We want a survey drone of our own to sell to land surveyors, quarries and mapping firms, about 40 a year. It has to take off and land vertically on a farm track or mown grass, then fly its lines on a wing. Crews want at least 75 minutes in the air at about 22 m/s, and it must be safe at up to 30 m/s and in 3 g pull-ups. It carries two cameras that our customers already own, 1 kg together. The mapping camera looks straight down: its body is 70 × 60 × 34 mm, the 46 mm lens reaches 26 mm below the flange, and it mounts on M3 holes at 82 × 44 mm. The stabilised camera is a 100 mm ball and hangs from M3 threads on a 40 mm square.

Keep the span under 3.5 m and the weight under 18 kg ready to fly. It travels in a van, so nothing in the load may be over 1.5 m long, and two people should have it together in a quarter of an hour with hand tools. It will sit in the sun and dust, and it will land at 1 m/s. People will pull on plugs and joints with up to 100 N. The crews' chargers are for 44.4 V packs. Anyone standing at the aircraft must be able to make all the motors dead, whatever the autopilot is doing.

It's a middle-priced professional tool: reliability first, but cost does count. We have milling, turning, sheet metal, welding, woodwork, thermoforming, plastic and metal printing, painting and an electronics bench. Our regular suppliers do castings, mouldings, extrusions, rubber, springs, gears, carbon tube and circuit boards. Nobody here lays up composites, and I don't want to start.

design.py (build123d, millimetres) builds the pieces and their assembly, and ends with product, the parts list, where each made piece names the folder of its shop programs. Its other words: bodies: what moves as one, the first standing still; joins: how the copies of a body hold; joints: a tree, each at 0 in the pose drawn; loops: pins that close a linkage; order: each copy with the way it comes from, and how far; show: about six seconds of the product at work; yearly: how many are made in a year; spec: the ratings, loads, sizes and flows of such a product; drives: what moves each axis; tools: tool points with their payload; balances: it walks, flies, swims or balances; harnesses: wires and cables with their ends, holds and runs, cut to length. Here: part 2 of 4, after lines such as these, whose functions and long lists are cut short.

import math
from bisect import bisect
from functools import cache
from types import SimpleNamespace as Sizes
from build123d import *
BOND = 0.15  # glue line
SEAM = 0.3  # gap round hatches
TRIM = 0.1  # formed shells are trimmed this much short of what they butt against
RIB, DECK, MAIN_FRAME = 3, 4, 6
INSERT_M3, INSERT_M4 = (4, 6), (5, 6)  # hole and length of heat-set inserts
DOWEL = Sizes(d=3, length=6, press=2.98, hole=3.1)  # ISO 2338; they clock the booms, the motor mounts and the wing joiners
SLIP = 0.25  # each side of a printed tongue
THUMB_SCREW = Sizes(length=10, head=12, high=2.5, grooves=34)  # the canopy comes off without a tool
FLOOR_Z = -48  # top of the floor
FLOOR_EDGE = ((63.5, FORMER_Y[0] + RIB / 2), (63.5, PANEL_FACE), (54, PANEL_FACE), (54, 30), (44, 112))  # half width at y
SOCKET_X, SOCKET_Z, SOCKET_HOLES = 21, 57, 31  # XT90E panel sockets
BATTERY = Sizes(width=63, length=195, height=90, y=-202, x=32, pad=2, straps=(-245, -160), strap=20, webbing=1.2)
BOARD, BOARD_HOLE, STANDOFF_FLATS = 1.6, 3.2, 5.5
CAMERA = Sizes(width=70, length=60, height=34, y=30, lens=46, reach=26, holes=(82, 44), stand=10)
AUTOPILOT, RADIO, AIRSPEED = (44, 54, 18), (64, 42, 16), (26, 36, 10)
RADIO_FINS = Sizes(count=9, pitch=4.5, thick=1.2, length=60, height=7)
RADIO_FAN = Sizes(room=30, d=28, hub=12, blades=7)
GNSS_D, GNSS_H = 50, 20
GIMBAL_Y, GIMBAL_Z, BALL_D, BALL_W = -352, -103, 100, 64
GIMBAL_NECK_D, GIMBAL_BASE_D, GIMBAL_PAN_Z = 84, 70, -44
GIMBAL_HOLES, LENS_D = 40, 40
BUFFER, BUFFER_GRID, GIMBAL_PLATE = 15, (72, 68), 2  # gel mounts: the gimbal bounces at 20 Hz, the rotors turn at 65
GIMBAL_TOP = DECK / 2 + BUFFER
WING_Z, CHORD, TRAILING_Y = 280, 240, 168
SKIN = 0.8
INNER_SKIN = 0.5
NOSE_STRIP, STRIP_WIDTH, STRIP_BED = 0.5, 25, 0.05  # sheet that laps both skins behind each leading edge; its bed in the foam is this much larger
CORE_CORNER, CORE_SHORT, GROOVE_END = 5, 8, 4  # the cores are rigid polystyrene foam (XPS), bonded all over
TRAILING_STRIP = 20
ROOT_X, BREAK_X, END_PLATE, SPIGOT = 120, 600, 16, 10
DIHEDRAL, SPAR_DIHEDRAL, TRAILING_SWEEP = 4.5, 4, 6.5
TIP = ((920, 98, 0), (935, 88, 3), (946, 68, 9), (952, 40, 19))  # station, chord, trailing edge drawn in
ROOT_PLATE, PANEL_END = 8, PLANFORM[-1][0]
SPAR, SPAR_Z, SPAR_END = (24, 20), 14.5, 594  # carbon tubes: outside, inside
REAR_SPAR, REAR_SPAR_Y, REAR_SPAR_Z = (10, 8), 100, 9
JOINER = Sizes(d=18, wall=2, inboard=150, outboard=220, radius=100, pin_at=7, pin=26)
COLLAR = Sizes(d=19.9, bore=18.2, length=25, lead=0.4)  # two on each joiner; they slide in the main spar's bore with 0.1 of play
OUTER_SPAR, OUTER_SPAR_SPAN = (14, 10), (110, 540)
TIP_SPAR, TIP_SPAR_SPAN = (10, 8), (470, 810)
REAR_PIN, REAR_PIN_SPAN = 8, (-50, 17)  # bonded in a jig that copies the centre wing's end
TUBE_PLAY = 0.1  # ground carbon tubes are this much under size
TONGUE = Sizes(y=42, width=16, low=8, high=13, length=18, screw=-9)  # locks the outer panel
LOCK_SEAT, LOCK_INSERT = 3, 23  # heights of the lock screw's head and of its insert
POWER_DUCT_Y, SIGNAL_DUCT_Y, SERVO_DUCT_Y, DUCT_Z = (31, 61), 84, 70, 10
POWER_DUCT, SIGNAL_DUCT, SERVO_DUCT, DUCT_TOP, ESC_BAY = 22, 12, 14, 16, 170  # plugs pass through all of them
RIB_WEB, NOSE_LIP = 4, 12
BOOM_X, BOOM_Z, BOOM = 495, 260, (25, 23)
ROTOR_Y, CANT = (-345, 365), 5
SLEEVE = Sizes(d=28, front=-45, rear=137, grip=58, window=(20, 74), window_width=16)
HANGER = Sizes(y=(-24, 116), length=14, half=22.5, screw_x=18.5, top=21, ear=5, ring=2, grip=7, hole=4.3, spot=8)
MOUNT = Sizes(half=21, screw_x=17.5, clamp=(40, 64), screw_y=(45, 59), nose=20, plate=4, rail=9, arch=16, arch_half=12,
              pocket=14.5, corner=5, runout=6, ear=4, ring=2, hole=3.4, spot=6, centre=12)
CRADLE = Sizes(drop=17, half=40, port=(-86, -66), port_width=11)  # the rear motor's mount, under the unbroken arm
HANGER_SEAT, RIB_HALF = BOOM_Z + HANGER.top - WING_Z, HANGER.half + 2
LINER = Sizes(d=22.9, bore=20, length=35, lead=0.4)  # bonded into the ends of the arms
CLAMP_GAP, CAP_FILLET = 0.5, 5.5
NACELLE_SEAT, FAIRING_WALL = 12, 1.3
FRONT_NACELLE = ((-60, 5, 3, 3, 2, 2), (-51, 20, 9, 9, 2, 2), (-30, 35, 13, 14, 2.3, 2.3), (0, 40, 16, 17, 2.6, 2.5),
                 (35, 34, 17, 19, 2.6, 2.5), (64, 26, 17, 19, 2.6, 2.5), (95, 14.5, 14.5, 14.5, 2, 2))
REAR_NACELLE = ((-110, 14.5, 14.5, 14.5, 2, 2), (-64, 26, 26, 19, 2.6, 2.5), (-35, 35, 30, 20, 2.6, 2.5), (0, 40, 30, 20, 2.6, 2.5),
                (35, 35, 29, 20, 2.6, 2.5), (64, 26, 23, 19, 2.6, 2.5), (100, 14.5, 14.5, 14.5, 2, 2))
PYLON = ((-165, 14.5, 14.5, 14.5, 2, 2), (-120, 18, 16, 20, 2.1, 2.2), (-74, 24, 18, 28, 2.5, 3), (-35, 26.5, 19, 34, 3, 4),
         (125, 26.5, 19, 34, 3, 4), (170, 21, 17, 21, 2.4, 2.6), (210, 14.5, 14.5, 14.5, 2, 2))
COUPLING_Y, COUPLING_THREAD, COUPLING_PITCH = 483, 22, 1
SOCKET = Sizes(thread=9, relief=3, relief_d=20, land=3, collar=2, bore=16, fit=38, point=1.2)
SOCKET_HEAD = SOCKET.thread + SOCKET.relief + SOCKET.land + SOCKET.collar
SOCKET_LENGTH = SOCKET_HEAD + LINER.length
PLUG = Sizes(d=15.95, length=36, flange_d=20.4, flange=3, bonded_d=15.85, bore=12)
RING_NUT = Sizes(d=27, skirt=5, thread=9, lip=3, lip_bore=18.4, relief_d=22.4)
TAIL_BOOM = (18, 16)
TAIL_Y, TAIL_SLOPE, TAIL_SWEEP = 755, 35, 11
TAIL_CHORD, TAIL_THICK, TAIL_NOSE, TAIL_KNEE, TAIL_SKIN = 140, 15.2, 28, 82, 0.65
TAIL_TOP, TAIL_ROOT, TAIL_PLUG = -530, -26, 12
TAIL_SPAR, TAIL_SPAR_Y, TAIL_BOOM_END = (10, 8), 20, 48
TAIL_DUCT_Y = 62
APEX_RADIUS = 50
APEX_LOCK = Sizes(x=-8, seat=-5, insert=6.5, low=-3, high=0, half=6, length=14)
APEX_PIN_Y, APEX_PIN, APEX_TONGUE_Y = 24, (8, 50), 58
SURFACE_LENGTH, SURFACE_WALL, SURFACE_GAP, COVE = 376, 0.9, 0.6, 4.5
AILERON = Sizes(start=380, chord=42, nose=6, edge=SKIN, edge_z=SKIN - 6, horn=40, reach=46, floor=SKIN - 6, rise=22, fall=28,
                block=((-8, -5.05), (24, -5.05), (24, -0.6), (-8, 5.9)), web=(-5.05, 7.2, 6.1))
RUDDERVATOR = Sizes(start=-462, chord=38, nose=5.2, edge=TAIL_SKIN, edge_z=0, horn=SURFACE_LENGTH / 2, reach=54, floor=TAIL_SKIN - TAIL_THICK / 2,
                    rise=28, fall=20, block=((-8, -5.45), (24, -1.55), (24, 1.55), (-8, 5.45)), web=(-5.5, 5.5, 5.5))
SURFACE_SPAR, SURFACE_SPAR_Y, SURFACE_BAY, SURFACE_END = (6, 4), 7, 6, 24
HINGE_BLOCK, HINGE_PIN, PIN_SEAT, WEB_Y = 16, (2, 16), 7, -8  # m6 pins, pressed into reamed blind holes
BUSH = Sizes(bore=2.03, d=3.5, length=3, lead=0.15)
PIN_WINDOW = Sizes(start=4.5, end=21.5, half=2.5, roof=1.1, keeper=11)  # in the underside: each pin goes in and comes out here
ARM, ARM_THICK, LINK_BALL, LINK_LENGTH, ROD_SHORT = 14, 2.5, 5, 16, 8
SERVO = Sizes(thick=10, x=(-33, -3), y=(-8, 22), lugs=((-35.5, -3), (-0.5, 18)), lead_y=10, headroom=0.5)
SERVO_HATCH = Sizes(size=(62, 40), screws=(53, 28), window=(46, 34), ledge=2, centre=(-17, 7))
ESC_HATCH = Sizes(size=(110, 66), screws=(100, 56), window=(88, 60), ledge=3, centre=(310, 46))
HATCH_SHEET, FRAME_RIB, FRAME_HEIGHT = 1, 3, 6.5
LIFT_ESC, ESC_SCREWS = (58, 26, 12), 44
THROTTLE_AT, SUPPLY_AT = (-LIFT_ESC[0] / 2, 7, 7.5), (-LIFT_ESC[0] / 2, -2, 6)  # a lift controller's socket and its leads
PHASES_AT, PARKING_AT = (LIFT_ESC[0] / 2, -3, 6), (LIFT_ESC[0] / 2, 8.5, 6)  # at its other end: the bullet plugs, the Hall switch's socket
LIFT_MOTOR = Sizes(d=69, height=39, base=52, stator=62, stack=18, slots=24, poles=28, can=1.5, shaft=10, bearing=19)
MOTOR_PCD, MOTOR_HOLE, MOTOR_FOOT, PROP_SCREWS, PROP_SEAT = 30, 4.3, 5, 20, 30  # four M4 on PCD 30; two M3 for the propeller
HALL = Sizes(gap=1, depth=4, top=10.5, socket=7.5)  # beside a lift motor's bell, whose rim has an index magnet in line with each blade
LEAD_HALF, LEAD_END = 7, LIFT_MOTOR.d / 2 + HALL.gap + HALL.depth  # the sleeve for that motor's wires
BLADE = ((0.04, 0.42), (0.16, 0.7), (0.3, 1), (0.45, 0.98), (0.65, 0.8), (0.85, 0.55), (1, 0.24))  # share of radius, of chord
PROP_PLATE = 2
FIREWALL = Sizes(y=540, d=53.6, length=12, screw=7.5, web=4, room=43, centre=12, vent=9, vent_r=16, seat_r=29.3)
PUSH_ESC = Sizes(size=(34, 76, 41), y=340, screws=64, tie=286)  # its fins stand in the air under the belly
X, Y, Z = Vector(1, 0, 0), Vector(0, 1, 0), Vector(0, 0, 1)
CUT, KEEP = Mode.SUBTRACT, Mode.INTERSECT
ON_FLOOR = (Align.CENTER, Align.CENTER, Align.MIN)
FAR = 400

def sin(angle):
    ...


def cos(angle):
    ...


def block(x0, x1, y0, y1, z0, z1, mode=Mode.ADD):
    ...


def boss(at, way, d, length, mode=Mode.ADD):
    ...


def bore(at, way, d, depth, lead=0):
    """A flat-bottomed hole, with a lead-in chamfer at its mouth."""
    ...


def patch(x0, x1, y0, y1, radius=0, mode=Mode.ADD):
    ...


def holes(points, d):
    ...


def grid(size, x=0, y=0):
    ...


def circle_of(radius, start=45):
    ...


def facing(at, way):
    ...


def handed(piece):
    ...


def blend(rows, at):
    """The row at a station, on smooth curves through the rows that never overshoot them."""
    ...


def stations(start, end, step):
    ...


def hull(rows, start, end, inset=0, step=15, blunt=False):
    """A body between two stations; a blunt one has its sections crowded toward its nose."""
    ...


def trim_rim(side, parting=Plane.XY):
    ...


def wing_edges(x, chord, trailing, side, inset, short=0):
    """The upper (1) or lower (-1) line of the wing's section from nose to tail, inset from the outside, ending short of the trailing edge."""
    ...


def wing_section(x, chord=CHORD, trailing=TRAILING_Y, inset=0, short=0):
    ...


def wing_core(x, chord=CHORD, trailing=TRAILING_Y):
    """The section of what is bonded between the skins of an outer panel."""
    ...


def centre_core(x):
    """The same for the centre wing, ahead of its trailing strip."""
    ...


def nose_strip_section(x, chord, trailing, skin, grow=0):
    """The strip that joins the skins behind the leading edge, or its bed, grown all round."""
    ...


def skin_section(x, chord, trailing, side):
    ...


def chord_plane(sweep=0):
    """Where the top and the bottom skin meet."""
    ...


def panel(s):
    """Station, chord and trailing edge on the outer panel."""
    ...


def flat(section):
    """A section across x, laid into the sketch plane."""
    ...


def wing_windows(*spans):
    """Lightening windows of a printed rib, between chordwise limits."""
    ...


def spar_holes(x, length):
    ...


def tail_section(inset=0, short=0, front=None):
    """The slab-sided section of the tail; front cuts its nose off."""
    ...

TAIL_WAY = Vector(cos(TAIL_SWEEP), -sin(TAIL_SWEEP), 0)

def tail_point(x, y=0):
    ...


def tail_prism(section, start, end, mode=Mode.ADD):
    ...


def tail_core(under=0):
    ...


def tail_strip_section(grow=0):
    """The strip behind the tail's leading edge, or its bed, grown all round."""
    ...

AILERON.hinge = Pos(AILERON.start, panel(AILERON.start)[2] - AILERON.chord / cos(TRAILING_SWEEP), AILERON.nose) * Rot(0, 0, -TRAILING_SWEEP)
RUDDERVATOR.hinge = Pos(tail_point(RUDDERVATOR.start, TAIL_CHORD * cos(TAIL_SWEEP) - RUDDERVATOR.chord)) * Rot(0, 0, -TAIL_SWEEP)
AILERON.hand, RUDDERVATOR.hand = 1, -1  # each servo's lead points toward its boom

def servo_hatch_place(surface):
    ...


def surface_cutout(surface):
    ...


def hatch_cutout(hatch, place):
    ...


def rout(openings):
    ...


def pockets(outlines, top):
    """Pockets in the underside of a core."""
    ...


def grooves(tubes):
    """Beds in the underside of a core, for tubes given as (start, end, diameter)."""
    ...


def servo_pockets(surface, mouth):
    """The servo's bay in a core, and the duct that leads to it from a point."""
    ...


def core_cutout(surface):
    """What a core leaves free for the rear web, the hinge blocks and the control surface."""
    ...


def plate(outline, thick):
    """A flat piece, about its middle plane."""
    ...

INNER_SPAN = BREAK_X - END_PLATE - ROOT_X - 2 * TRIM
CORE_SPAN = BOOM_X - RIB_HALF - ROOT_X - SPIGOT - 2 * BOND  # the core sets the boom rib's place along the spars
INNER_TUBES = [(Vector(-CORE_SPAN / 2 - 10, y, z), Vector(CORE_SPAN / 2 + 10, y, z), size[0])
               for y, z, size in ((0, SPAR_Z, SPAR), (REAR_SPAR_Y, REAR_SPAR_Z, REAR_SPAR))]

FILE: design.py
def strip_section():
    low = INNER_SKIN + BOND
    front, rear = (wing_edges(0, CHORD, TRAILING_Y, 1, low, short)[0] @ 1 for short in (TRAILING_STRIP - BOND, 3))
    return [(round(y, 2), round(z, 2)) for y, z in ((front.Y, low), (rear.Y, low), (rear.Y, rear.Z), (front.Y, front.Z))]


def make_trailing_strip():
    """The wedge that closes the torsion box at the back."""
    with BuildPart() as strip:
        with BuildSketch(Plane.YZ):
            Polygon(*strip_section(), align=None)
        extrude(amount=INNER_SPAN / 2, both=True)
    return strip.part


def inner_pockets():
    """The controllers' bay and the three ducts."""
    rear, reach = SIGNAL_DUCT_Y + SIGNAL_DUCT / 2, CORE_SPAN + 4 * CORE_CORNER
    rows = [(ESC_BAY, rear / 2, rear), (reach, SIGNAL_DUCT_Y, SIGNAL_DUCT), *((reach, y, POWER_DUCT) for y in POWER_DUCT_Y)]
    outlines = []
    for length, y, width in rows:
        with BuildSketch() as outline:
            patch(-length / 2, length / 2, y - width / 2, y + width / 2, CORE_CORNER)
        outlines.append(outline.sketch)
    return outlines, DUCT_TOP


def make_inner_nose_strip():
    with BuildPart() as strip:
        extrude(Face(nose_strip_section(-CORE_SPAN / 2, CHORD, TRAILING_Y, INNER_SKIN)), CORE_SPAN, dir=X)
    return strip.part


def make_inner_core():
    with BuildPart() as core:
        extrude(Face(centre_core(-CORE_SPAN / 2)), CORE_SPAN, dir=X)
        extrude(Face(nose_strip_section(-CORE_SPAN / 2, CHORD, TRAILING_Y, INNER_SKIN, STRIP_BED)), CORE_SPAN, dir=X, mode=CUT)
        grooves(INNER_TUBES)
        pockets(*inner_pockets())
    return core.part


def make_boom_rib():
    """A box between the skins, whose webs turn the boom's pitching moment into the wing's torsion."""
    with BuildPart() as rib:
        extrude(Face(centre_core(-RIB_HALF)), 2 * RIB_HALF, dir=X)
        extrude(Plane.YZ * wing_windows((15, 92)), RIB_HALF - RIB_WEB, both=True, mode=CUT)
        for side in (1, -1):
            extrude(Plane.YZ.offset(side * RIB_WEB / 2) * wing_windows((-62, -32), (126, 142)), RIB_HALF, dir=X * side, mode=CUT)
        with BuildSketch(Plane.YZ):
            with Locations(*[(y, DUCT_Z) for y in POWER_DUCT_Y]):
                SlotOverall(18, 13)
            with Locations((SIGNAL_DUCT_Y, DUCT_Z)):
                Circle(SIGNAL_DUCT / 2)
        extrude(amount=RIB_HALF, both=True, mode=CUT)
        spar_holes(-RIB_HALF, 2 * RIB_HALF)
        with BuildSketch():
            patch(-14, 14, *SLEEVE.window, 5)
        extrude(amount=CHORD, mode=CUT)
        for y in HANGER.y:
            block(-RIB_HALF, RIB_HALF, y - HANGER.length / 2 - 0.5, y + HANGER.length / 2 + 0.5, 0, HANGER_SEAT, CUT)
            for side in (1, -1):
                bore((side * HANGER.screw_x, y, HANGER_SEAT), Z, 4.4, HANGER.grip)
                bore((side * HANGER.screw_x, y, HANGER_SEAT + HANGER.grip), Z, 8.2, 30)
    return rib.part


@cache
def make_port_end_plate():
    """Closes the centre wing; x = 0 is the break. A lip backs the leading edge as far as the boom rib."""
    inboard, stop = -END_PLATE - SPIGOT, SPAR_END - BREAK_X + TRIM
    with BuildSketch() as lip:
        add(flat(centre_core(0)))
        patch(TRAILING_Y - CHORD + NOSE_LIP, FAR, 0, CHORD, mode=CUT)
    with BuildPart() as end:
        extrude(Face(wing_section(-END_PLATE)), END_PLATE, dir=X)
        extrude(Face(centre_core(inboard)), SPIGOT, dir=X)
        extrude(Plane.YZ.offset(inboard) * lip.sketch, BREAK_X + inboard - BOOM_X - RIB_HALF - BOND, dir=-X)
        extrude(Plane.YZ * wing_windows((-64, -15), (15, 30), (54, 92), (108, 144)), FAR, both=True, mode=CUT)
        spar_holes(inboard, stop - inboard)
        bore((0, 0, SPAR_Z), -X, SPAR[1] + 0.3, -stop, 1.5)
        bore((0, REAR_SPAR_Y, REAR_SPAR_Z), -X, REAR_SPAR[1] + 0.3, -stop, 1.5)
        block(-TONGUE.length - 1, 0, TONGUE.y - TONGUE.width / 2 - SLIP, TONGUE.y + TONGUE.width / 2 + SLIP, TONGUE.low - SLIP, TONGUE.high + SLIP, CUT)
        bore((TONGUE.screw, TONGUE.y, 0), Z, 8.2, LOCK_SEAT)
        bore((TONGUE.screw, TONGUE.y, 0), Z, 4.3, LOCK_INSERT)
        bore((TONGUE.screw, TONGUE.y, LOCK_INSERT - INSERT_M4[1]), Z, INSERT_M4[0], 20)
    return end.part


def make_starboard_end_plate():
    return handed(make_port_end_plate())


def hatch_frame(hatch):
    """Bonded inside the skin on z = 0; the hatch lies against its ledge."""
    with BuildPart() as frame:
        with BuildSketch():
            RectangleRounded(hatch.size[0] + 12, hatch.size[1] + 8, 5)
            RectangleRounded(*hatch.window, 1, mode=CUT)
        extrude(amount=hatch.ledge)
        with GridLocations(0, hatch.window[1] + FRAME_RIB, 1, 2):  # ribs that carry the skin's shear past the opening
            Box(hatch.size[0], FRAME_RIB, FRAME_HEIGHT, align=ON_FLOOR)
        for x, y in grid(hatch.screws):
            boss((x, y, 0), Z, 6.6, FRAME_HEIGHT)
            bore((x, y, 0), Z, 1.75, FRAME_HEIGHT)
    return frame.part


def make_controller_frame():
    return hatch_frame(ESC_HATCH)


ESC_SCREW_POINTS = [(s * ESC_SCREWS / 2, y - ESC_HATCH.centre[1]) for y in POWER_DUCT_Y for s in (1, -1)]


def make_controller_hatch():
    """Carries two lift controllers, and is their heat sink."""
    with BuildSketch() as hatch:
        RectangleRounded(*ESC_HATCH.size, 4)
        holes(grid(ESC_HATCH.screws), 2.5)
        holes(ESC_SCREW_POINTS, 3.4)
    return plate(hatch.sketch, HATCH_SHEET)


# ---------------------------------------------------------------- outer panels

SPAR_WAY = Vector(cos(SPAR_DIHEDRAL), 0, sin(SPAR_DIHEDRAL))


def outer_openings(side):
    return [surface_cutout(AILERON)] + [hatch_cutout(SERVO_HATCH, servo_hatch_place(AILERON))] * (side < 0)


@cache
def outer_skin(side):
    with BuildPart() as skin:
        add(Solid.make_loft([skin_section(*panel(s), side) for s in stations(ROOT_PLATE + BOND, PANEL_END - BOND, 76)]))
        trim_rim(side, chord_plane(TRAILING_SWEEP))
        for opening in outer_openings(side):
            rout(opening)
    return skin.part


def make_port_outer_top_skin():
    return outer_skin(1)


def make_port_outer_bottom_skin():
    return outer_skin(-1)


def make_starboard_outer_top_skin():
    return handed(outer_skin(1))


def make_starboard_outer_bottom_skin():
    return handed(outer_skin(-1))


def on_spar(s):
    """A point of the spar's axis, in the panel."""
    return (Rot(0, DIHEDRAL, 0) * Pos(Z * SPAR_Z + SPAR_WAY * s)).position


CORE_STATIONS = stations(ROOT_PLATE + SPIGOT + BOND, PANEL_END - SPIGOT - BOND, 76)
OUTER_TUBES = [(on_spar(start), on_spar(end + GROOVE_END), d) for start, end, d in
               ((0, JOINER.outboard, JOINER.d), (*OUTER_SPAR_SPAN, OUTER_SPAR[0]), (*TIP_SPAR_SPAN, TIP_SPAR[0]))]


def outer_pockets():
    return servo_pockets(AILERON, Y * SERVO_DUCT_Y)


@cache
def outer_blank():
    return Solid.make_loft([wing_core(*panel(s)) for s in CORE_STATIONS])


def outer_strip(grow=0):
    return Solid.make_loft([nose_strip_section(*panel(s), SKIN, grow) for s in CORE_STATIONS])


@cache
def make_port_outer_core():
    with BuildPart() as core:
        add(outer_blank())
        add(outer_strip(STRIP_BED), mode=CUT)
        grooves(OUTER_TUBES)
        pockets(*outer_pockets())
        rout(core_cutout(AILERON))
    return core.part


def make_starboard_outer_core():
    return handed(make_port_outer_core())


@cache
def make_port_outer_nose_strip():
    with BuildPart() as strip:
        add(outer_strip())
    return strip.part


def make_starboard_outer_nose_strip():
    return handed(make_port_outer_nose_strip())


@cache
def make_port_root_plate():
    """Takes up the dihedral at the break, x = 0, and carries the tongue and the rear pin."""
    raised = Rot(0, -DIHEDRAL, 0)
    with BuildPart() as root:
        add(raised * Solid.make_loft([wing_section(*panel(s)) for s in (-1, ROOT_PLATE)]))
        add(raised * Solid.make_loft([wing_core(*panel(s)) for s in (ROOT_PLATE - 1, ROOT_PLATE + SPIGOT)]))
        split(bisect_by=Plane.YZ)
        extrude(Plane.YZ * wing_windows((-60, -16), (16, 30), (54, 90), (108, 136)), FAR, dir=SPAR_WAY, both=True, mode=CUT)
        bore(Z * SPAR_Z - SPAR_WAY * 5, SPAR_WAY, JOINER.d + 0.3, 30)
        with BuildSketch(Plane(Z * SPAR_Z, x_dir=SPAR_WAY, z_dir=Y)):  # the joiner's cross pin keeps its bend upright
            SlotCenterToCenter(2 * JOINER.pin_at, DOWEL.hole)
        extrude(amount=JOINER.pin / 2 + SLIP, both=True, mode=CUT)
        bore((0, REAR_SPAR_Y, REAR_SPAR_Z), X, REAR_PIN + 0.1, 30, 0.4)
        block(-TONGUE.length, 0, TONGUE.y - TONGUE.width / 2, TONGUE.y + TONGUE.width / 2, TONGUE.low, TONGUE.high)
        chamfer(root.faces().sort_by(Axis.X)[0].edges(), 1)
        bore((TONGUE.screw, TONGUE.y, 0), Z, 4 + 2 * SLIP, 20)
    return root.part


def make_starboard_root_plate():
    return handed(make_port_root_plate())


@cache
def make_port_wing_tip():
    with BuildPart() as tip:
        add(Solid.make_loft([wing_section(s, chord, panel(s)[2] - back) for s, chord, back in TIP]))
        add(Solid.make_loft([wing_core(*panel(s)) for s in (PANEL_END - SPIGOT, PANEL_END + 1)]))
    return tip.part


def make_starboard_wing_tip():
    return handed(make_port_wing_tip())


def make_wing_joiner():
    with BuildPart() as joiner:
        with BuildLine():
            FilletPolyline(-X * JOINER.inboard, (0, 0, 0), SPAR_WAY * JOINER.outboard, radius=JOINER.radius)
        with BuildSketch(Plane.YZ.offset(-JOINER.inboard)):
            Circle(JOINER.d / 2)
            Circle(JOINER.d / 2 - JOINER.wall, mode=CUT)
        sweep()
        bore(SPAR_WAY * JOINER.pin_at - Y * JOINER.d, Y, DOWEL.hole, 2 * JOINER.d)
    return joiner.part


def bush(sizes):
    """A plain ring on z = 0."""
    with BuildPart() as ring:
        Cylinder(sizes.d / 2, sizes.length, align=ON_FLOOR)
        chamfer(ring.edges().filter_by(GeomType.CIRCLE), sizes.lead)
        Hole(sizes.bore / 2)
    return ring.part


def make_joiner_collar():
    return bush(COLLAR)


# ---------------------------------------------------------------- control surfaces

def surface_section(surface, inset=0):
    """A round nose on the hinge line, and two flats that run from it to the trailing edge."""
    radius = surface.nose - inset
    share = 0.72 if inset else 1  # the hollow stops short of the edge
    corners = []
    for side in (-1, 1):
        end = Vector(surface.chord * share, surface.edge_z * share + side * (surface.edge + (1 - share) * (surface.nose - surface.edge) - inset))
        touch = math.degrees(math.atan2(end.Y, end.X) + side * math.acos(radius / end.length))
        corners += [(radius * cos(touch), radius * sin(touch)), (end.X, end.Y)][::-side]
    with BuildSketch() as section:
        with BuildLine():
            Polyline(*corners)
            ThreePointArc(corners[-1], (-radius, 0), corners[0])
        make_face()
    return section.sketch


def spar_start(surface):
    return Vector(0, 1, surface.edge_z / surface.chord) * SURFACE_SPAR_Y


def control_surface(surface):
    """Hollow, bonded to a carbon tube in solid bays under the horn, in the middle and at each hinge pin."""
    bays = [x + s * SURFACE_BAY / 2 for x in sorted({surface.horn, SURFACE_LENGTH / 2}) for s in (-1, 1)]
    walls = [SURFACE_END, *bays, SURFACE_LENGTH - SURFACE_END]
    with BuildPart() as flap:
        extrude(Plane.YZ * surface_section(surface), SURFACE_LENGTH, dir=X)
        for start, end in zip(walls[::2], walls[1::2]):
            extrude(Plane.YZ.offset(start) * surface_section(surface, SURFACE_WALL), end - start, dir=X, mode=CUT)
        bore(spar_start(surface), X, SURFACE_SPAR[0] + 0.2, SURFACE_LENGTH, 0.3)  # lets the powder out too
        for end, way in ((0, 1), (SURFACE_LENGTH, -1)):
            bore(X * end, X * way, BUSH.d + 0.1, BUSH.length, 0.3)
            bore(X * end, X * way, HINGE_PIN[0] + 0.4, PIN_WINDOW.start)
            block(*sorted(end + way * x for x in (PIN_WINDOW.start, PIN_WINDOW.end)), -PIN_WINDOW.half, PIN_WINDOW.half, -ARM, PIN_WINDOW.roof, CUT)
            bore(X * (end + way * PIN_WINDOW.keeper), Z, 1.75, ARM)  # for a screw whose head keeps the pin in
        with BuildSketch(Plane.YZ.offset(surface.horn)):
            Polygon((1.5, -4), (-2.8, 1.2 - ARM), (2, -2.2 - ARM), (18, surface.edge_z / 2 - 2), (14, surface.edge_z / 4 - 3), align=None)
            with Locations((0, -ARM)):
                Circle(3.1)
            holes([(0, -ARM)], 2.2)
        extrude(amount=ARM_THICK / 2, both=True)
    return flap.part


@cache
def make_port_aileron():
    return control_surface(AILERON)


def make_starboard_aileron():
    return handed(make_port_aileron())


def make_ruddervator():
    return control_surface(RUDDERVATOR)


def hinge_block(surface):
    """It has a seat in each face, and so serves either end of a surface."""
    with BuildPart() as bearing:
        with BuildSketch(Plane.YZ):
            Polygon(*surface.block, align=None)
        extrude(amount=HINGE_BLOCK / 2, both=True)
        for way in (X, -X):
            bore(way * HINGE_BLOCK / 2, -way, HINGE_PIN[0], PIN_SEAT, 0.3)
    return bearing.part


def make_aileron_hinge_block():
    return hinge_block(AILERON)


def make_tail_hinge_block():
    return hinge_block(RUDDERVATOR)


def rear_web(surface):
    """Closes the panel ahead of a control surface."""
    low, inner, outer = surface.web
    beyond = HINGE_BLOCK + SURFACE_GAP
    with BuildSketch() as web:
        Polygon((-beyond, low), (SURFACE_LENGTH + beyond, low), (SURFACE_LENGTH + beyond, outer), (-beyond, inner), align=None)
    return plate(web.sketch, RIB)


def make_aileron_web():
    return rear_web(AILERON)


def make_tail_web():
    return rear_web(RUDDERVATOR)


def make_servo_frame():
    return hatch_frame(SERVO_HATCH)


def make_servo_hatch():
    """About the servo's arm."""
    with BuildSketch() as hatch:
        with Locations(SERVO_HATCH.centre):
            RectangleRounded(*SERVO_HATCH.size, 4)
        RectangleRounded(ARM_THICK + 2, 19, 1, mode=CUT)
        holes(grid(SERVO_HATCH.screws, *SERVO_HATCH.centre), 2.5)
        holes(SERVO.lugs, 2.4)
    return plate(hatch.sketch, HATCH_SHEET)


# ---------------------------------------------------------------- booms

def sleeve_window():
    with BuildSketch() as window:
        patch(-SLEEVE.window_width / 2, SLEEVE.window_width / 2, *SLEEVE.window, 6)
    return window.sketch


def make_boom_sleeve():
    """Joins the front and rear arm under the wing; the wires enter through its window."""
    with BuildPart() as sleeve:
        boss((0, SLEEVE.front, 0), Y, SLEEVE.d, SLEEVE.rear - SLEEVE.front)
        bore((0, SLEEVE.front, 0), Y, BOOM[0], FAR)
        extrude(sleeve_window(), SLEEVE.d, mode=CUT)
        for y in HANGER.y:
            bore((0, y, 0), Z, DOWEL.hole, SLEEVE.d)
    return sleeve.part


def hanger_section():
    with BuildSketch() as section:
        patch(-HANGER.half, HANGER.half, CLAMP_GAP, HANGER.top)
        Circle(SLEEVE.d / 2, mode=CUT)
    return section.sketch


def cap_section(d, sizes):
    with BuildSketch() as section:
        Circle(d / 2 + sizes.ring)
        patch(-sizes.half, sizes.half, -CLAMP_GAP - sizes.ear, 0)
        patch(-FAR, FAR, -CLAMP_GAP, FAR, mode=CUT)
        Circle(d / 2, mode=CUT)
        fillet([v for v in section.vertices() if abs(v.Y + CLAMP_GAP + sizes.ear) < 0.01 and abs(v.X) < sizes.half - 1], CAP_FILLET)
    return section.sketch


HANGER_SCREWS = [(s * HANGER.screw_x, 0) for s in (1, -1)]
CAP_LENGTH, CAP_Y = MOUNT.clamp[1] - MOUNT.clamp[0], sum(MOUNT.clamp) / 2
CAP_SCREWS = [(s * MOUNT.screw_x, y - CAP_Y) for s in (1, -1) for y in MOUNT.screw_y]
ARM_D = BOOM[0] - TUBE_PLAY
THRUST_WAY = Vector(sin(CANT), 0, cos(CANT))
CRADLE_CAP_Y = CRADLE.half - CAP_LENGTH / 2
CRADLE_TAPS = [(x, y + end * CRADLE_CAP_Y) for end in (-1, 1) for x, y in CAP_SCREWS]
MOUNT_TAPS, NACELLE_TAPS = [(x, y + CAP_Y) for x, y in CAP_SCREWS], [(s * MOUNT.screw_x, 0) for s in (1, -1)]


def make_boom_hanger():
    """Its dowel leans by the rotors' cant, and sets it through the holes in sleeve and arm."""
    with BuildPart() as hanger:
        extrude(Plane.XZ * hanger_section(), HANGER.length / 2, both=True)
        with Locations(*HANGER_SCREWS):
            Hole(4 / 2)
        bore((0, 0, 0), THRUST_WAY, DOWEL.press, 2 * HANGER.top)
    return hanger.part


def clamp_cap(d, sizes, length, screws):
    with BuildPart() as cap:
        extrude(Plane.XZ * cap_section(d, sizes), length / 2, both=True)
        for x, y in screws:
            bore((x, y, 0), -Z, sizes.hole, d)
            bore((x, y, -CLAMP_GAP - sizes.ear), -Z, sizes.spot, d)
    return cap.part


def make_hanger_cap():
    return clamp_cap(SLEEVE.d, HANGER, HANGER.length, HANGER_SCREWS)


def make_mount_cap():
    return clamp_cap(ARM_D, MOUNT, CAP_LENGTH, CAP_SCREWS)


def mount_outline(front, rear):
    with BuildSketch() as outline:
        patch(-MOUNT.half, MOUNT.half, front, rear, 2)
    return outline.sketch


def mount_pocket(half):
    with BuildSketch() as pocket:
        RectangleRounded(2 * MOUNT.pocket, 2 * half, MOUNT.corner)
    return pocket.sketch


def mount_holes(taps=()):
    with Locations(*circle_of(MOTOR_PCD / 2)):
        Hole(MOTOR_HOLE / 2)
    with Locations(*taps, *NACELLE_TAPS):
        Hole(3 / 2)
    Hole(MOUNT.centre / 2)


def make_front_motor_mount():
    """A channel over the motor, which hangs from z = 0, with half a tube clamp at its rear end."""
    with BuildPart() as mount:
        extrude(mount_outline(-MOUNT.nose, MOUNT.clamp[1]), MOUNT.rail)
        block(-MOUNT.arch_half, MOUNT.arch_half, *MOUNT.clamp, 0, MOUNT.arch)
        with BuildSketch() as seat:
            patch(0, ARM_D / 2, MOUNT.clamp[0] - MOUNT.runout, FAR)
            fillet(seat.vertices().group_by(Axis.X)[-1], MOUNT.runout)
        revolve(axis=Axis.Y, mode=CUT)
        extrude(Pos(0, 0, MOUNT.plate) * mount_pocket(MOUNT.clamp[0]), MOUNT.arch, mode=CUT)
        mount_holes(MOUNT_TAPS)
        bore((0, CAP_Y, 0), Z, DOWEL.press, MOUNT.arch)
    return mount.part


def make_rear_motor_mount():
    """A cradle under the arm, whose axis is y, with half a tube clamp at each end."""
    between = CRADLE.half - CAP_LENGTH
    with BuildPart() as mount:
        extrude(mount_outline(-CRADLE.half, CRADLE.half), -CRADLE.drop)
        bore((0, -CRADLE.half, 0), Y, ARM_D, 2 * CRADLE.half)
        block(-MOUNT.half, MOUNT.half, -between, between, MOUNT.rail - CRADLE.drop, 0, CUT)
        extrude(Pos(0, 0, MOUNT.plate - CRADLE.drop) * mount_pocket(between), CRADLE.drop, mode=CUT)
        mount_holes()
        bore((0, CRADLE_CAP_Y, 0), -Z, DOWEL.press, CRADLE.drop)
        for x, y in CRADLE_TAPS:  # the core holes go through
            bore((x, y, 0), -Z, 3, MOUNT.rail)
            bore((x, y, 0), -Z, 2.5, CRADLE.drop)
    return mount.part


def make_arm_liner():
    """Backs the front arm's wall under the clamp; z = 0 is the arm's end."""
    with BuildPart() as liner:
        add(bush(LINER))
        bore((0, 0, CAP_LENGTH / 2), X, DOWEL.hole, LINER.d)
    return liner.part


def nacelle(rows, ends, reach, drop=0):
    """A fairing that drops over a motor mount, open below."""
    front, rear, blunt = rows[0][0], rows[-1][0], -1 not in ends
    with BuildPart() as fairing:
        add(hull(rows, front, rear, 0, 9, blunt))
        with BuildPart(mode=CUT):
            add(hull(rows, front + 6, rear - 6, FAIRING_WALL, 9, blunt))
            for x, y in NACELLE_TAPS:
                bore((x, y, MOUNT.rail - drop), Z, 9, 40)
        with BuildSketch(Plane.XY.offset(-1 - drop / 2)):
            Circle(LIFT_MOTOR.d / 2 + 2)
            for end in ends:
                patch(-MOUNT.half - 0.6, MOUNT.half + 0.6, *sorted((0, end * (reach + 1))))
        extrude(amount=-30, mode=CUT)
        with BuildSketch(Plane.XZ) as arm:
            with Locations((0, -20)):
                SlotCenterToCenter(40, BOOM[0] + 0.6, rotation=90)
        for end in ends:
            extrude(arm.sketch.moved(Pos(0, end * MOUNT.clamp[0], 0)), FAR, dir=Y * end, mode=CUT)
        for x, y in NACELLE_TAPS:
            bore((x, y, -drop), Z, 3.4, 40)
            bore((x, y, NACELLE_SEAT - drop), Z, 6.4, 40)
    return fairing.part


def make_front_nacelle():
    return nacelle(FRONT_NACELLE, (1,), MOUNT.clamp[1])


def make_rear_nacelle():
    return nacelle(REAR_NACELLE, (1, -1), CRADLE.half, CRADLE.drop)


def make_pylon():
    """Fairs the boom into the wing's underside."""
    front, rear, wing = PYLON[0][0], PYLON[-1][0], WING_Z - BOOM_Z
    under = wing_edges(-50, CHORD, TRAILING_Y, -1, -SEAM)
    corners = [under[-1] @ 1, under[-1] @ 1 + Y * 1.5, under[-1] @ 1 + Vector(0, 1.5, 50), under[0] @ 0 + Z * 50, under[0] @ 0]
    above = Face(Wire([*under, *(Edge.make_line(a, b) for a, b in zip(corners, corners[1:]))]))
    with BuildPart() as pylon:
        add(hull(PYLON, front, rear, 0, 10))
        add(hull(PYLON, front + 10, rear - 10, FAIRING_WALL, 10), mode=CUT)
        bore((0, front, 0), Y, BOOM[0] + 0.2, rear - front)
        extrude(Pos(0, 0, wing) * above, 100, dir=X, mode=CUT)
        for y in HANGER.y:  # the whole boom comes off with these four screws
            for x, _ in HANGER_SCREWS:
                bore((x, y, 0), -Z, HANGER.spot, 30)
    return pylon.part


def turned(profile):
    """A round piece from its half section, as (diameter, z)."""
    with BuildPart() as piece:
        with BuildSketch(Plane.XZ):
            Polygon(*[(d / 2, z) for d, z in profile], align=None)
        revolve(axis=Axis.Z)
    return piece.part


def make_tail_socket():
    """Bonded into the end of the rear arm; its mouth is z = 0."""
    groove = -SOCKET.thread - SOCKET.relief
    shoulder = groove - SOCKET.land
    return turned([
        (SOCKET.bore + 1, 0), (COUPLING_THREAD - 1.6, 0), (COUPLING_THREAD, -0.8), (COUPLING_THREAD, -SOCKET.thread),
        (SOCKET.relief_d, -SOCKET.thread), (SOCKET.relief_d, groove), (COUPLING_THREAD, groove), (COUPLING_THREAD, shoulder),
        (ARM_D, shoulder), (ARM_D, -SOCKET_HEAD), (LINER.d, -SOCKET_HEAD), (LINER.d, 0.5 - SOCKET_LENGTH), (LINER.d - 1, -SOCKET_LENGTH),
        (LINER.bore, -SOCKET_LENGTH), (LINER.bore, -SOCKET.fit - SOCKET.point), (SOCKET.bore, -SOCKET.fit), (SOCKET.bore, -0.5)])

def make_tail_spigot():
    """Its flange bears on the socket at z = 0."""
    end = PLUG.flange + PLUG.length
    return turned([
        (PLUG.bore, -PLUG.length), (PLUG.d - 1.6, -PLUG.length), (PLUG.d, 0.8 - PLUG.length), (PLUG.d, 0), (PLUG.flange_d, 0),
        (PLUG.flange_d, PLUG.flange), (PLUG.bonded_d, PLUG.flange), (PLUG.bonded_d, end - 0.8), (PLUG.bonded_d - 1.6, end), (PLUG.bore, end)])


def make_tail_nut():
    mouth, back = -RING_NUT.thread - RING_NUT.skirt, PLUG.flange + RING_NUT.lip
    return turned([
        (RING_NUT.relief_d + 1, mouth), (RING_NUT.d - 1.6, mouth), (RING_NUT.d, mouth + 0.8), (RING_NUT.d, back - 0.8), (RING_NUT.d - 1.6, back),
        (RING_NUT.lip_bore, back), (RING_NUT.lip_bore, PLUG.flange), (RING_NUT.relief_d, PLUG.flange), (RING_NUT.relief_d, 0),
        (COUPLING_THREAD, 0), (COUPLING_THREAD, 0.2 - RING_NUT.thread), (RING_NUT.relief_d, -RING_NUT.thread), (RING_NUT.relief_d, mouth + 1.4)])


# ---------------------------------------------------------------- tail

def tail_openings(side):
    return [surface_cutout(RUDDERVATOR)] + [hatch_cutout(SERVO_HATCH, servo_hatch_place(RUDDERVATOR))] * (side < 0)


@cache
def tail_skin(side):
    with BuildSketch() as section:
        add(tail_section())
        add(tail_section(TAIL_SKIN, TAIL_SKIN), mode=CUT)
        patch(-1, FAR, *sorted((side * BOND / 2, -side * TAIL_THICK)), mode=CUT)
    with BuildPart() as skin:
        tail_prism(section.sketch, TAIL_TOP + TRIM, TAIL_ROOT - TRIM)
        for opening in tail_openings(side):
            rout(opening)
    return skin.part


def make_port_tail_top_skin():
    return tail_skin(1)


def make_port_tail_bottom_skin():
    return tail_skin(-1)


def make_starboard_tail_top_skin():
    return handed(tail_skin(1))


def make_starboard_tail_bottom_skin():
    return handed(tail_skin(-1))


TAIL_SPAR_SPAN = (TAIL_TOP + 2, -13)
TAIL_CORE_SPAN = (TAIL_TOP + TAIL_PLUG + BOND, TAIL_ROOT - TAIL_PLUG - BOND)
TAIL_TUBES = [(*(tail_point(x, TAIL_SPAR_Y) for x in TAIL_SPAR_SPAN), TAIL_SPAR[0])]


def tail_pockets():
    return servo_pockets(RUDDERVATOR, tail_point(TAIL_ROOT, TAIL_DUCT_Y))


@cache
def make_port_tail_core():
    with BuildPart() as core:
        tail_prism(tail_core(), *TAIL_CORE_SPAN)
        tail_prism(tail_strip_section(STRIP_BED), *TAIL_CORE_SPAN, CUT)
        grooves(TAIL_TUBES)
        pockets(*tail_pockets())
        rout(core_cutout(RUDDERVATOR))
    return core.part


def make_starboard_tail_core():
    return handed(make_port_tail_core())


@cache
def make_port_tail_nose_strip():
    with BuildPart() as strip:
        tail_prism(tail_strip_section(), *TAIL_CORE_SPAN)
    return strip.part


def make_starboard_tail_nose_strip():
    return handed(make_port_tail_nose_strip())


@cache
def make_port_tail_foot():
    """Joins a tail panel to the end of its boom."""
    with BuildPart() as foot:
        with BuildSketch():
            with BuildLine():
                Spline((10.3, -25), (12, 5), (12, 60), (8, 115), (2, 150))
                Polyline((2, 150), (0, 150), (0, -25), (10.3, -25))
            make_face()
        revolve(axis=Axis.Y)
        tail_prism(tail_section(), TAIL_ROOT, 0)
        tail_prism(tail_core(), TAIL_ROOT - TAIL_PLUG, TAIL_ROOT)
        tail_prism(tail_section(1.8, 22, front=TAIL_NOSE + 2), TAIL_ROOT - TAIL_PLUG, TAIL_SPAR_SPAN[1], CUT)
        bore(tail_point(TAIL_SPAR_SPAN[1] + 0.5, TAIL_SPAR_Y), -TAIL_WAY, TAIL_SPAR[0] + 0.2, 40)
        bore((0, -25, 0), Y, TAIL_BOOM[0] + 0.2, 25 + TAIL_BOOM_END, 0.3)
        bore((0, 0, 0), Y, TAIL_BOOM[1], 85)
        block(TAIL_SPAR_SPAN[1] - 1, 0, TAIL_BOOM_END + 2, 80, -4.5, 4.5, CUT)  # for the servo's lead
    return foot.part


def make_starboard_tail_foot():
    return handed(make_port_tail_foot())


APEX_AXIS = Axis(tail_point(TAIL_TOP) - Z * APEX_RADIUS, -Y)
APEX_FLAT = BOOM_X + TAIL_TOP * cos(TAIL_SLOPE) - APEX_RADIUS * sin(TAIL_SLOPE)
APEX_MIDDLE = Pos(APEX_AXIS.position) * Rot(0, -TAIL_SLOPE, 0) * Pos(-APEX_FLAT, 0, APEX_RADIUS)  # the centre line, in the panel


@cache
def apex_half():
    """The bend from the port panel to the centre line, x = 0."""
    bend = Axis((APEX_FLAT, 0, -APEX_RADIUS), Y)
    with BuildPart() as plug:
        tail_prism(tail_core(), TAIL_TOP - 1, TAIL_TOP + TAIL_PLUG)
        tail_prism(tail_section(1.8, 22, front=TAIL_NOSE + 2), TAIL_TOP - 1, TAIL_TOP + TAIL_PLUG, CUT)
        bore(tail_point(TAIL_TOP - 4, TAIL_SPAR_Y), TAIL_WAY, TAIL_SPAR[0] + 0.2, 30)
    with BuildPart() as apex:
        for section, start, mode in ((tail_section(), 0, Mode.ADD), (tail_section(1.2, 14), 1.5, CUT)):
            extrude(Plane.YZ.offset(start) * section, APEX_FLAT - start, dir=X, mode=mode)
            revolve(Plane.YZ.offset(APEX_FLAT) * section, bend, TAIL_SLOPE, mode=mode)
        add(APEX_MIDDLE.inverse() * plug.part)
        block(0, APEX_PIN[1] / 2 + 2, APEX_PIN_Y - 6, APEX_PIN_Y + 6, -6.6, 6.6)
        block(0, APEX_LOCK.length + 3, APEX_TONGUE_Y - 9, APEX_TONGUE_Y + 9, -6.6, 6.6)
        bore((0, APEX_PIN_Y, 0), X, APEX_PIN[0] + 0.15, APEX_PIN[1] / 2 + 0.5, 0.5)
    return apex.part


def make_port_tail_apex():
    with BuildPart() as apex:
        add(apex_half())
        block(-APEX_LOCK.length, 0, APEX_TONGUE_Y - APEX_LOCK.half, APEX_TONGUE_Y + APEX_LOCK.half, APEX_LOCK.low, APEX_LOCK.high)
        chamfer(apex.faces().sort_by(Axis.X)[0].edges(), 0.7)
        bore((APEX_LOCK.x, APEX_TONGUE_Y, -TAIL_THICK), Z, 3 + 2 * SLIP, 2 * TAIL_THICK)
    return apex.part


def make_starboard_tail_apex():
    with BuildPart() as apex:
        add(handed(apex_half()))
        block(-APEX_LOCK.length - 1, 0, APEX_TONGUE_Y - APEX_LOCK.half - SLIP, APEX_TONGUE_Y + APEX_LOCK.half + SLIP, APEX_LOCK.low - SLIP, APEX_LOCK.high + SLIP, CUT)
        bore((APEX_LOCK.x, APEX_TONGUE_Y, APEX_LOCK.seat), -Z, 6.4, 5)
        bore((APEX_LOCK.x, APEX_TONGUE_Y, APEX_LOCK.seat), Z, 3.3, TAIL_THICK)
        bore((APEX_LOCK.x, APEX_TONGUE_Y, APEX_LOCK.insert - 4), Z, INSERT_M3[0], TAIL_THICK)
    return apex.part


# ---------------------------------------------------------------- bought units

def carbon_tube(size, length):
    with BuildPart() as tube:
        Cylinder((size[0] - TUBE_PLAY) / 2, length, align=ON_FLOOR)
        chamfer(tube.edges().filter_by(GeomType.CIRCLE), 0.3)
        if size[1]:
            bore((0, 0, 0), Z, size[1], length)
    return tube.part


FRONT_ARM = (ROTOR_Y[0] + MOUNT.clamp[0], SLEEVE.front + SLEEVE.grip)
REAR_ARM = (SLEEVE.rear - SLEEVE.grip, COUPLING_Y - SOCKET_HEAD)


def arm_tube(span, dowels):
    """An arm along y. The tube's maker drills its dowel holes in one plane."""
    with Locations(facing((0, span[0], 0), Y)):
        add(carbon_tube(BOOM, span[1] - span[0]))
    for y, way in dowels:
        bore((0, y, 0), way, DOWEL.hole, BOOM[0])


def make_front_arm():
    with BuildPart() as arm:
        arm_tube(FRONT_ARM, [(HANGER.y[0], Z), (ROTOR_Y[0] + CAP_Y, Z)])
    return arm.part


def make_rear_arm():
    with BuildPart() as arm:
        arm_tube(REAR_ARM, [(HANGER.y[1], Z), (ROTOR_Y[1] + CRADLE_CAP_Y, -Z)])
        with BuildSketch():  # the motor's wires come out here
            with Locations((0, ROTOR_Y[1] + sum(CRADLE.port) / 2)):
                SlotOverall(CRADLE.port[1] - CRADLE.port[0], CRADLE.port_width, rotation=90)
        extrude(amount=-BOOM[0], mode=CUT)
    return arm.part


def make_thumb_screw():
    with BuildPart() as screw:
        Cylinder(THUMB_SCREW.head / 2, THUMB_SCREW.high, align=ON_FLOOR)
        chamfer(screw.edges().filter_by(GeomType.CIRCLE), 0.3)
        with PolarLocations(THUMB_SCREW.head / 2, THUMB_SCREW.grooves):
            Box(0.6, 0.6, THUMB_SCREW.high, rotation=(0, 0, 45), align=ON_FLOOR, mode=CUT)
        boss((0, 0, 0), -Z, 3, THUMB_SCREW.length)
        chamfer(screw.faces().sort_by(Axis.Z)[0].edges(), 0.3)
    return screw.part


def bearing_heights(motor):
    return 2, motor.height - 14


def motor_base(motor, lead):
    """The foot and bearing tube of an outrunner; the mounting face is z = 0."""
    with BuildPart() as base:
        Cylinder(motor.base / 2, MOTOR_FOOT, align=ON_FLOOR)
        Cylinder(motor.bearing / 2 + 2.5, motor.height - 9, align=ON_FLOOR)
        bore((0, 0, 0), Z, motor.bearing - 3, motor.height)
        bore((0, 0, 0), Z, motor.bearing, bearing_heights(motor)[0] + 5)
        bore((0, 0, bearing_heights(motor)[1]), Z, motor.bearing, 10)
        for x, y in circle_of(MOTOR_PCD / 2):
            bore((x, y, 0), Z, 4, MOTOR_FOOT)
        if lead:  # the sleeve that takes the phase wires past the bell, to three bullet plugs; the Hall switch stands on its end
            block(-LEAD_HALF, LEAD_HALF, motor.base / 2 - 2, LEAD_END, 0.5, MOTOR_FOOT)
            block(-LEAD_HALF, LEAD_HALF, LEAD_END - HALL.depth, LEAD_END, MOTOR_FOOT, HALL.top)
            sockets("Lift motor base")
        else:  # the phase wires take one of the firewall's vents; windows over the other three let the pod's air through
            for x, y in circle_of(FIREWALL.vent_r, 0)[1:]:
                bore((x, y, 0), Z, FIREWALL.vent, MOTOR_FOOT)
    return base.part


def motor_stator(motor):
    with BuildPart() as stator:
        with Locations((0, 0, (motor.height - 2) / 2)):
            Cylinder(motor.stator / 2, motor.stack)  # laminations
            Cylinder(motor.stator / 2 - 2, motor.stack + 4)  # coils
            Cylinder(motor.bearing / 2 + 2.5, motor.height, mode=CUT)
            with PolarLocations(motor.stator / 2, motor.slots):
                Box(motor.stator / 3, 1.2, motor.height, mode=CUT)
    return stator.part


def motor_bearing(motor):
    return turned([(motor.shaft + 0.04, 0), (motor.bearing, 0), (motor.bearing, 5), (motor.shaft + 0.04, 5)])


def motor_bell(motor):
    skirt, top = MOTOR_FOOT + 1.5, motor.height - 5
    with BuildPart() as bell:
        boss((0, 0, skirt), Z, motor.d, top - skirt)
        chamfer(bell.edges().sort_by(Axis.Z)[-1], 1.2)
        bore((0, 0, skirt), Z, motor.d - 2 * motor.can, top - skirt - 2.5)
        with Locations((0, 0, (motor.height - 2) / 2)):
            with PolarLocations(motor.stator / 2 + 0.4, motor.poles):  # magnets
                Box((motor.d - motor.stator) / 2 - 1.4, 2.4 * motor.stator / motor.poles, motor.stack, align=(Align.MIN, Align.CENTER, Align.CENTER))
        with Locations((0, 0, top)):
            with PolarLocations((PROP_SEAT + motor.d - 4) / 4, 6):  # air windows
                Cylinder((motor.d - PROP_SEAT) / 4 - 2.2, 6, mode=CUT)
        boss((0, 0, motor.height), -Z, PROP_SEAT, 8)
        boss((0, 0, 0.8), Z, motor.shaft, motor.height + 4)
        boss((0, 0, 0.8), Z, motor.shaft + 3, 1.15)  # keeps the shaft from sliding out
        boss((0, 0, motor.height - 8.95), Z, motor.shaft + 3, 1)
        for side in (1, -1):
            bore((side * PROP_SCREWS / 2, 0, motor.height), -Z, 3, 7)
    return bell.part


def propeller(prop, hand):
    """Two twisted blades of constant pitch; hand is 1 for a right-handed screw."""
    def section(radius, chord, thick, angle):
        across = Plane((radius, 0, prop.hub / 2), x_dir=(0, cos(angle), hand * sin(angle)), z_dir=X)
        return across * Wire([Edge.make_three_point_arc((s * chord / 2, 0), (0, s * thick / 2), (-s * chord / 2, 0)) for s in (1, -1)])

    rows = []
    for share in stations(0, 90, 7.5):
        along, wide = blend(BLADE, BLADE[0][0] + (1 - BLADE[0][0]) * (share / 90 + sin(share)) / 2)
        angle = math.degrees(math.atan(prop.pitch / (math.pi * prop.d * max(along, 0.3)))) * sin(min(share * 5, 90))
        rows.append((along * prop.d / 2, wide * prop.chord, 5.5 - 4.5 * along, angle))
    blade = Solid.make_loft([section(*row) for row in rows])
    with BuildPart() as screw:
        Cylinder(PROP_SEAT / 2 + 1, prop.hub, align=ON_FLOOR)
        add([blade, blade.rotate(Axis.Z, 180)])
        Hole(prop.bore / 2 + 0.05)
        with GridLocations(PROP_SCREWS, 0, 2, 1):
            Hole(3.1 / 2)
    return screw.part


def make_propeller_plate():
    with BuildSketch() as disc:
        Circle(PROP_SEAT / 2)
        holes([(s * PROP_SCREWS / 2, 0) for s in (1, -1)], 3.2)
    return plate(disc.sketch, PROP_PLATE)


SOCKETS = {  # JST GH sockets: pins, mouth, way out, row
    "Autopilot": {"power": (6, (-13.5, -27, 9), -Y, X), "outputs": (10, (0, -27, 9), -Y, X), "payload": (5, (13.5, -27, 9), -Y, X),
                  "CAN": (4, (-22, -8, 9), -X, Y), "radio": (6, (4, 27, 6), Y, X), "switch": (3, (12, -14, AUTOPILOT[2]), Z, X)},
    "Radio": {"serial": (6, (0, -21, 6), -Y, X), "power": (4, (12, -21, 6), -Y, X), "video": (5, (24, -21, 6), -Y, X)},
    "Airspeed sensor": {"in": (4, (-5, 18, 5), Y, X), "out": (4, (0, -8, 10), Z, X)},
    "Mapping camera": {"control": (4, (11, 20, CAMERA.height), Z, X)},
    "Lift controller": {"parking": (3, PARKING_AT, X, Y)},
    "Lift motor base": {"parking": (3, (0, LEAD_END, HALL.socket), Y, -X)},
    "Gimbal base": {"control": (6, (0, 7, GIMBAL_TOP - GIMBAL_Z), Z, Y), "video": (5, (0, -7, GIMBAL_TOP - GIMBAL_Z), Z, Y)}}
AERIAL_SOCKET = (-24, -RADIO[1] / 2 - 4, 10)


def sockets(name):
    for pins, at, out, row in SOCKETS[name].values():
        with Locations(Plane(at, x_dir=row, z_dir=-out)):
            Box(1.25 * pins + 1.6, 4.5, 3.2, align=ON_FLOOR, mode=CUT)


def casing(size, corner=3):
    with BuildPart() as case:
        with BuildSketch():
            RectangleRounded(size[0], size[1], corner)
        extrude(amount=size[2])
        chamfer(case.edges().group_by(Axis.Z)[-1], 0.8)
    return case.part


def make_lift_controller():
    with BuildPart() as controller:
        add(casing(LIFT_ESC, 2))
        for side in (1, -1):
            bore((side * ESC_SCREWS / 2, 0, 0), Z, 3, 6)
        with Locations(THROTTLE_AT):  # JST PA
            Box(9.4, 6.4, 5.7, mode=CUT)
        sockets("Lift controller")
    return controller.part


def make_pusher_controller():
    """It hangs from z = 0, fins toward +z."""
    with BuildPart() as controller:
        add(casing(PUSH_ESC.size))
        with Locations((0, 0, PUSH_ESC.size[2])):
            with GridLocations(4.5, 0, 6, 1):
                Box(2.7, FAR, 30, mode=CUT)
        for side in (1, -1):
            bore((0, side * PUSH_ESC.screws / 2, 0), Z, 3, 7)
    return controller.part


def make_servo():
    """About its output shaft, the x axis; the arm swings in x = 0."""
    half = SERVO.thick / 2
    with BuildPart() as case:
        block(*SERVO.x, *SERVO.y, -half, half)
        chamfer(case.edges().filter_by(Axis.X), 0.6)
        for x, y in SERVO.lugs:
            block(x - 2.6, x + 2.6, y - 3, y + 3, -half, half)
            bore((x, y, -half), Z, 2, SERVO.thick)
        bore((SERVO.x[1], 0, 0), -X, 6, 6)
    return case.part


def make_servo_arm():
    """The output shaft with the arm on its 25-tooth spline."""
    with BuildPart() as arm:
        with BuildSketch(Plane.YZ):
            Circle(4)
            with Locations((0, -ARM / 2)):
                SlotCenterToCenter(ARM, 5.5, rotation=90)
            holes([(0, -ARM)], 2.2)
        extrude(amount=ARM_THICK / 2, both=True)
        boss((0, 0, 0), -X, 5.9, 5.95 - SERVO.x[1])
        boss((0, 0, 0), X, 5, 2.8)
    return arm.part


def make_link_ball():
    with BuildPart() as ball:
        Sphere(2.4)
        Cylinder(1.7, LINK_BALL)
        Hole(1.05)
    return ball.part


def make_link_eye():
    """The ball's axis is z, the shank points along +y."""
    with BuildPart() as eye:
        Cylinder(3.6, 2.8)
        boss((0, 3, 0), Y, 4, LINK_LENGTH - 3)
        Sphere(2.43, mode=CUT)
        bore((0, LINK_LENGTH, 0), -Y, 2, LINK_LENGTH - ROD_SHORT + 1)
    return eye.part


def make_gimbal_base():
    """The gimbal's pieces lie about the ball's centre."""
    top = GIMBAL_TOP - GIMBAL_Z
    with BuildPart() as base:
        boss((0, 0, top), -Z, GIMBAL_BASE_D, GIMBAL_TOP - GIMBAL_PAN_Z)
        chamfer(base.edges().filter_by(GeomType.CIRCLE), 1)
        bore((0, 0, GIMBAL_PAN_Z - GIMBAL_Z), Z, 36.1, 16)  # pan motor
        for x, y in grid((GIMBAL_HOLES, GIMBAL_HOLES)):
            bore((x, y, top), -Z, 3, 7)
        sockets("Gimbal base")
    return base.part


def make_gimbal_yoke():
    neck = GIMBAL_PAN_Z - GIMBAL_Z
    with BuildPart() as yoke:
        Sphere(BALL_D / 2, rotation=(0, 0, 90))
        boss((0, 0, 10), Z, GIMBAL_NECK_D, neck - 10.5)
        bore((-BALL_W / 2 - 0.5, 0, 0), X, BALL_D + 2, BALL_W + 1)
        bore((-BALL_W / 2 - 8, 0, 0), X, 28.1, BALL_W + 16)  # tilt motor and bearing
        boss((0, 0, neck - 1), Z, 36, 16.95)
    return yoke.part


def make_gimbal_ball():
    with BuildPart() as ball:
        Sphere(BALL_D / 2, rotation=(0, 90, 0))
        Box(BALL_W, BALL_D, BALL_D + 1, mode=KEEP)
        boss((-BALL_W / 2 - 7.95, 0, 0), X, 28, BALL_W + 15.9)
        bore((0, 0, 0), -Y, LENS_D + 0.1, BALL_D)
    return ball.part


def make_gimbal_camera():
    with BuildPart() as camera:
        boss((0, -0.05, 0), -Y, LENS_D, 45.5)
        bore((0, -45.55, 0), Y, LENS_D - 10, 2.5, 1)
    return camera.part


def make_buffer():
    with BuildPart() as buffer:
        Cylinder(BUFFER / 2, BUFFER, align=ON_FLOOR)
        bore((0, 0, 0), Z, 4, 5)
        bore((0, 0, BUFFER), -Z, 4, 5)
    return buffer.part


def make_mapping_camera():
    with BuildPart() as camera:
        add(casing((CAMERA.width, CAMERA.length, CAMERA.height)))
        with BuildSketch():
            RectangleRounded(CAMERA.holes[0] + 10, CAMERA.holes[1] + 10, 4)
            holes(grid(CAMERA.holes), 3.4)
        extrude(amount=BOARD)
        boss((0, 0, 0), -Z, CAMERA.lens, CAMERA.reach)
        bore((0, 0, -CAMERA.reach), Z, CAMERA.lens - 12, 3, 1.5)
        sockets("Mapping camera")
    return camera.part


def make_battery():
    with BuildPart() as pack:
        Box(BATTERY.width, BATTERY.length, BATTERY.height, align=ON_FLOOR)
        fillet(pack.edges(), 3)
        block(-11, 11, 4 - BATTERY.length / 2, 20 - BATTERY.length / 2, BATTERY.height, BATTERY.height + 12)  # where the leads come out
    return pack.part


def make_battery_strap():
    half, top = BATTERY.x + BATTERY.width / 2, FLOOR_Z + BATTERY.pad + BATTERY.height
    edge = [(FLOOR_EDGE[0][0], FLOOR_Z - DECK), (FLOOR_EDGE[0][0], FLOOR_Z), (half, top)]
    with BuildPart() as strap:
        with BuildSketch(Plane.XZ):
            inside = Polygon(*edge, *[(-x, z) for x, z in edge[::-1]], align=None)
            offset(amount=BATTERY.webbing)
            add(inside, mode=CUT)
        extrude(amount=BATTERY.strap / 2, both=True)
    return strap.part


def make_battery_socket():
    """XT90E; the flange lies on z = 0, the mouth toward +z."""
    with BuildPart() as socket:
        with BuildSketch():
            RectangleRounded(SOCKET_HOLES + 8, 14, 3)
            holes([(s * SOCKET_HOLES / 2, 0) for s in (1, -1)], 3.2)
        extrude(amount=2.5)
        block(-11.3, 11.3, -5.8, 5.8, -16, 3)
    return socket.part


def make_gnss_receiver():
    with BuildPart() as receiver:
        Cylinder(GNSS_D / 2, GNSS_H, align=ON_FLOOR)
        fillet(receiver.edges().sort_by(Axis.Z)[-1], 7)
    return receiver.part


def make_autopilot():
    with BuildPart() as autopilot:
        add(casing(AUTOPILOT))
        sockets("Autopilot")
    return autopilot.part


def make_radio():
    """Its own fan draws air from above and blows it out through the fins of its lid."""
    with BuildPart() as radio:
        add(casing(RADIO))
        with BuildSketch(Plane.XY.offset(RADIO[2])):
            with GridLocations(0, RADIO_FINS.pitch, 1, RADIO_FINS.count):
                Rectangle(RADIO_FINS.length, RADIO_FINS.thick)
            Circle(RADIO_FAN.room / 2, mode=CUT)
            Circle(RADIO_FAN.hub / 2)
        extrude(amount=RADIO_FINS.height)
        with Locations((0, 0, RADIO[2] + RADIO_FINS.height / 2)):
            with PolarLocations(RADIO_FAN.hub / 3, RADIO_FAN.blades):
                Box(RADIO_FAN.d / 2 - RADIO_FAN.hub / 3, 5, 0.6, rotation=(45, 0, 0), align=(Align.MIN, Align.CENTER, Align.CENTER))
        boss(AERIAL_SOCKET, Y, 6.35, 10)  # SMA
        sockets("Radio")
    return radio.part
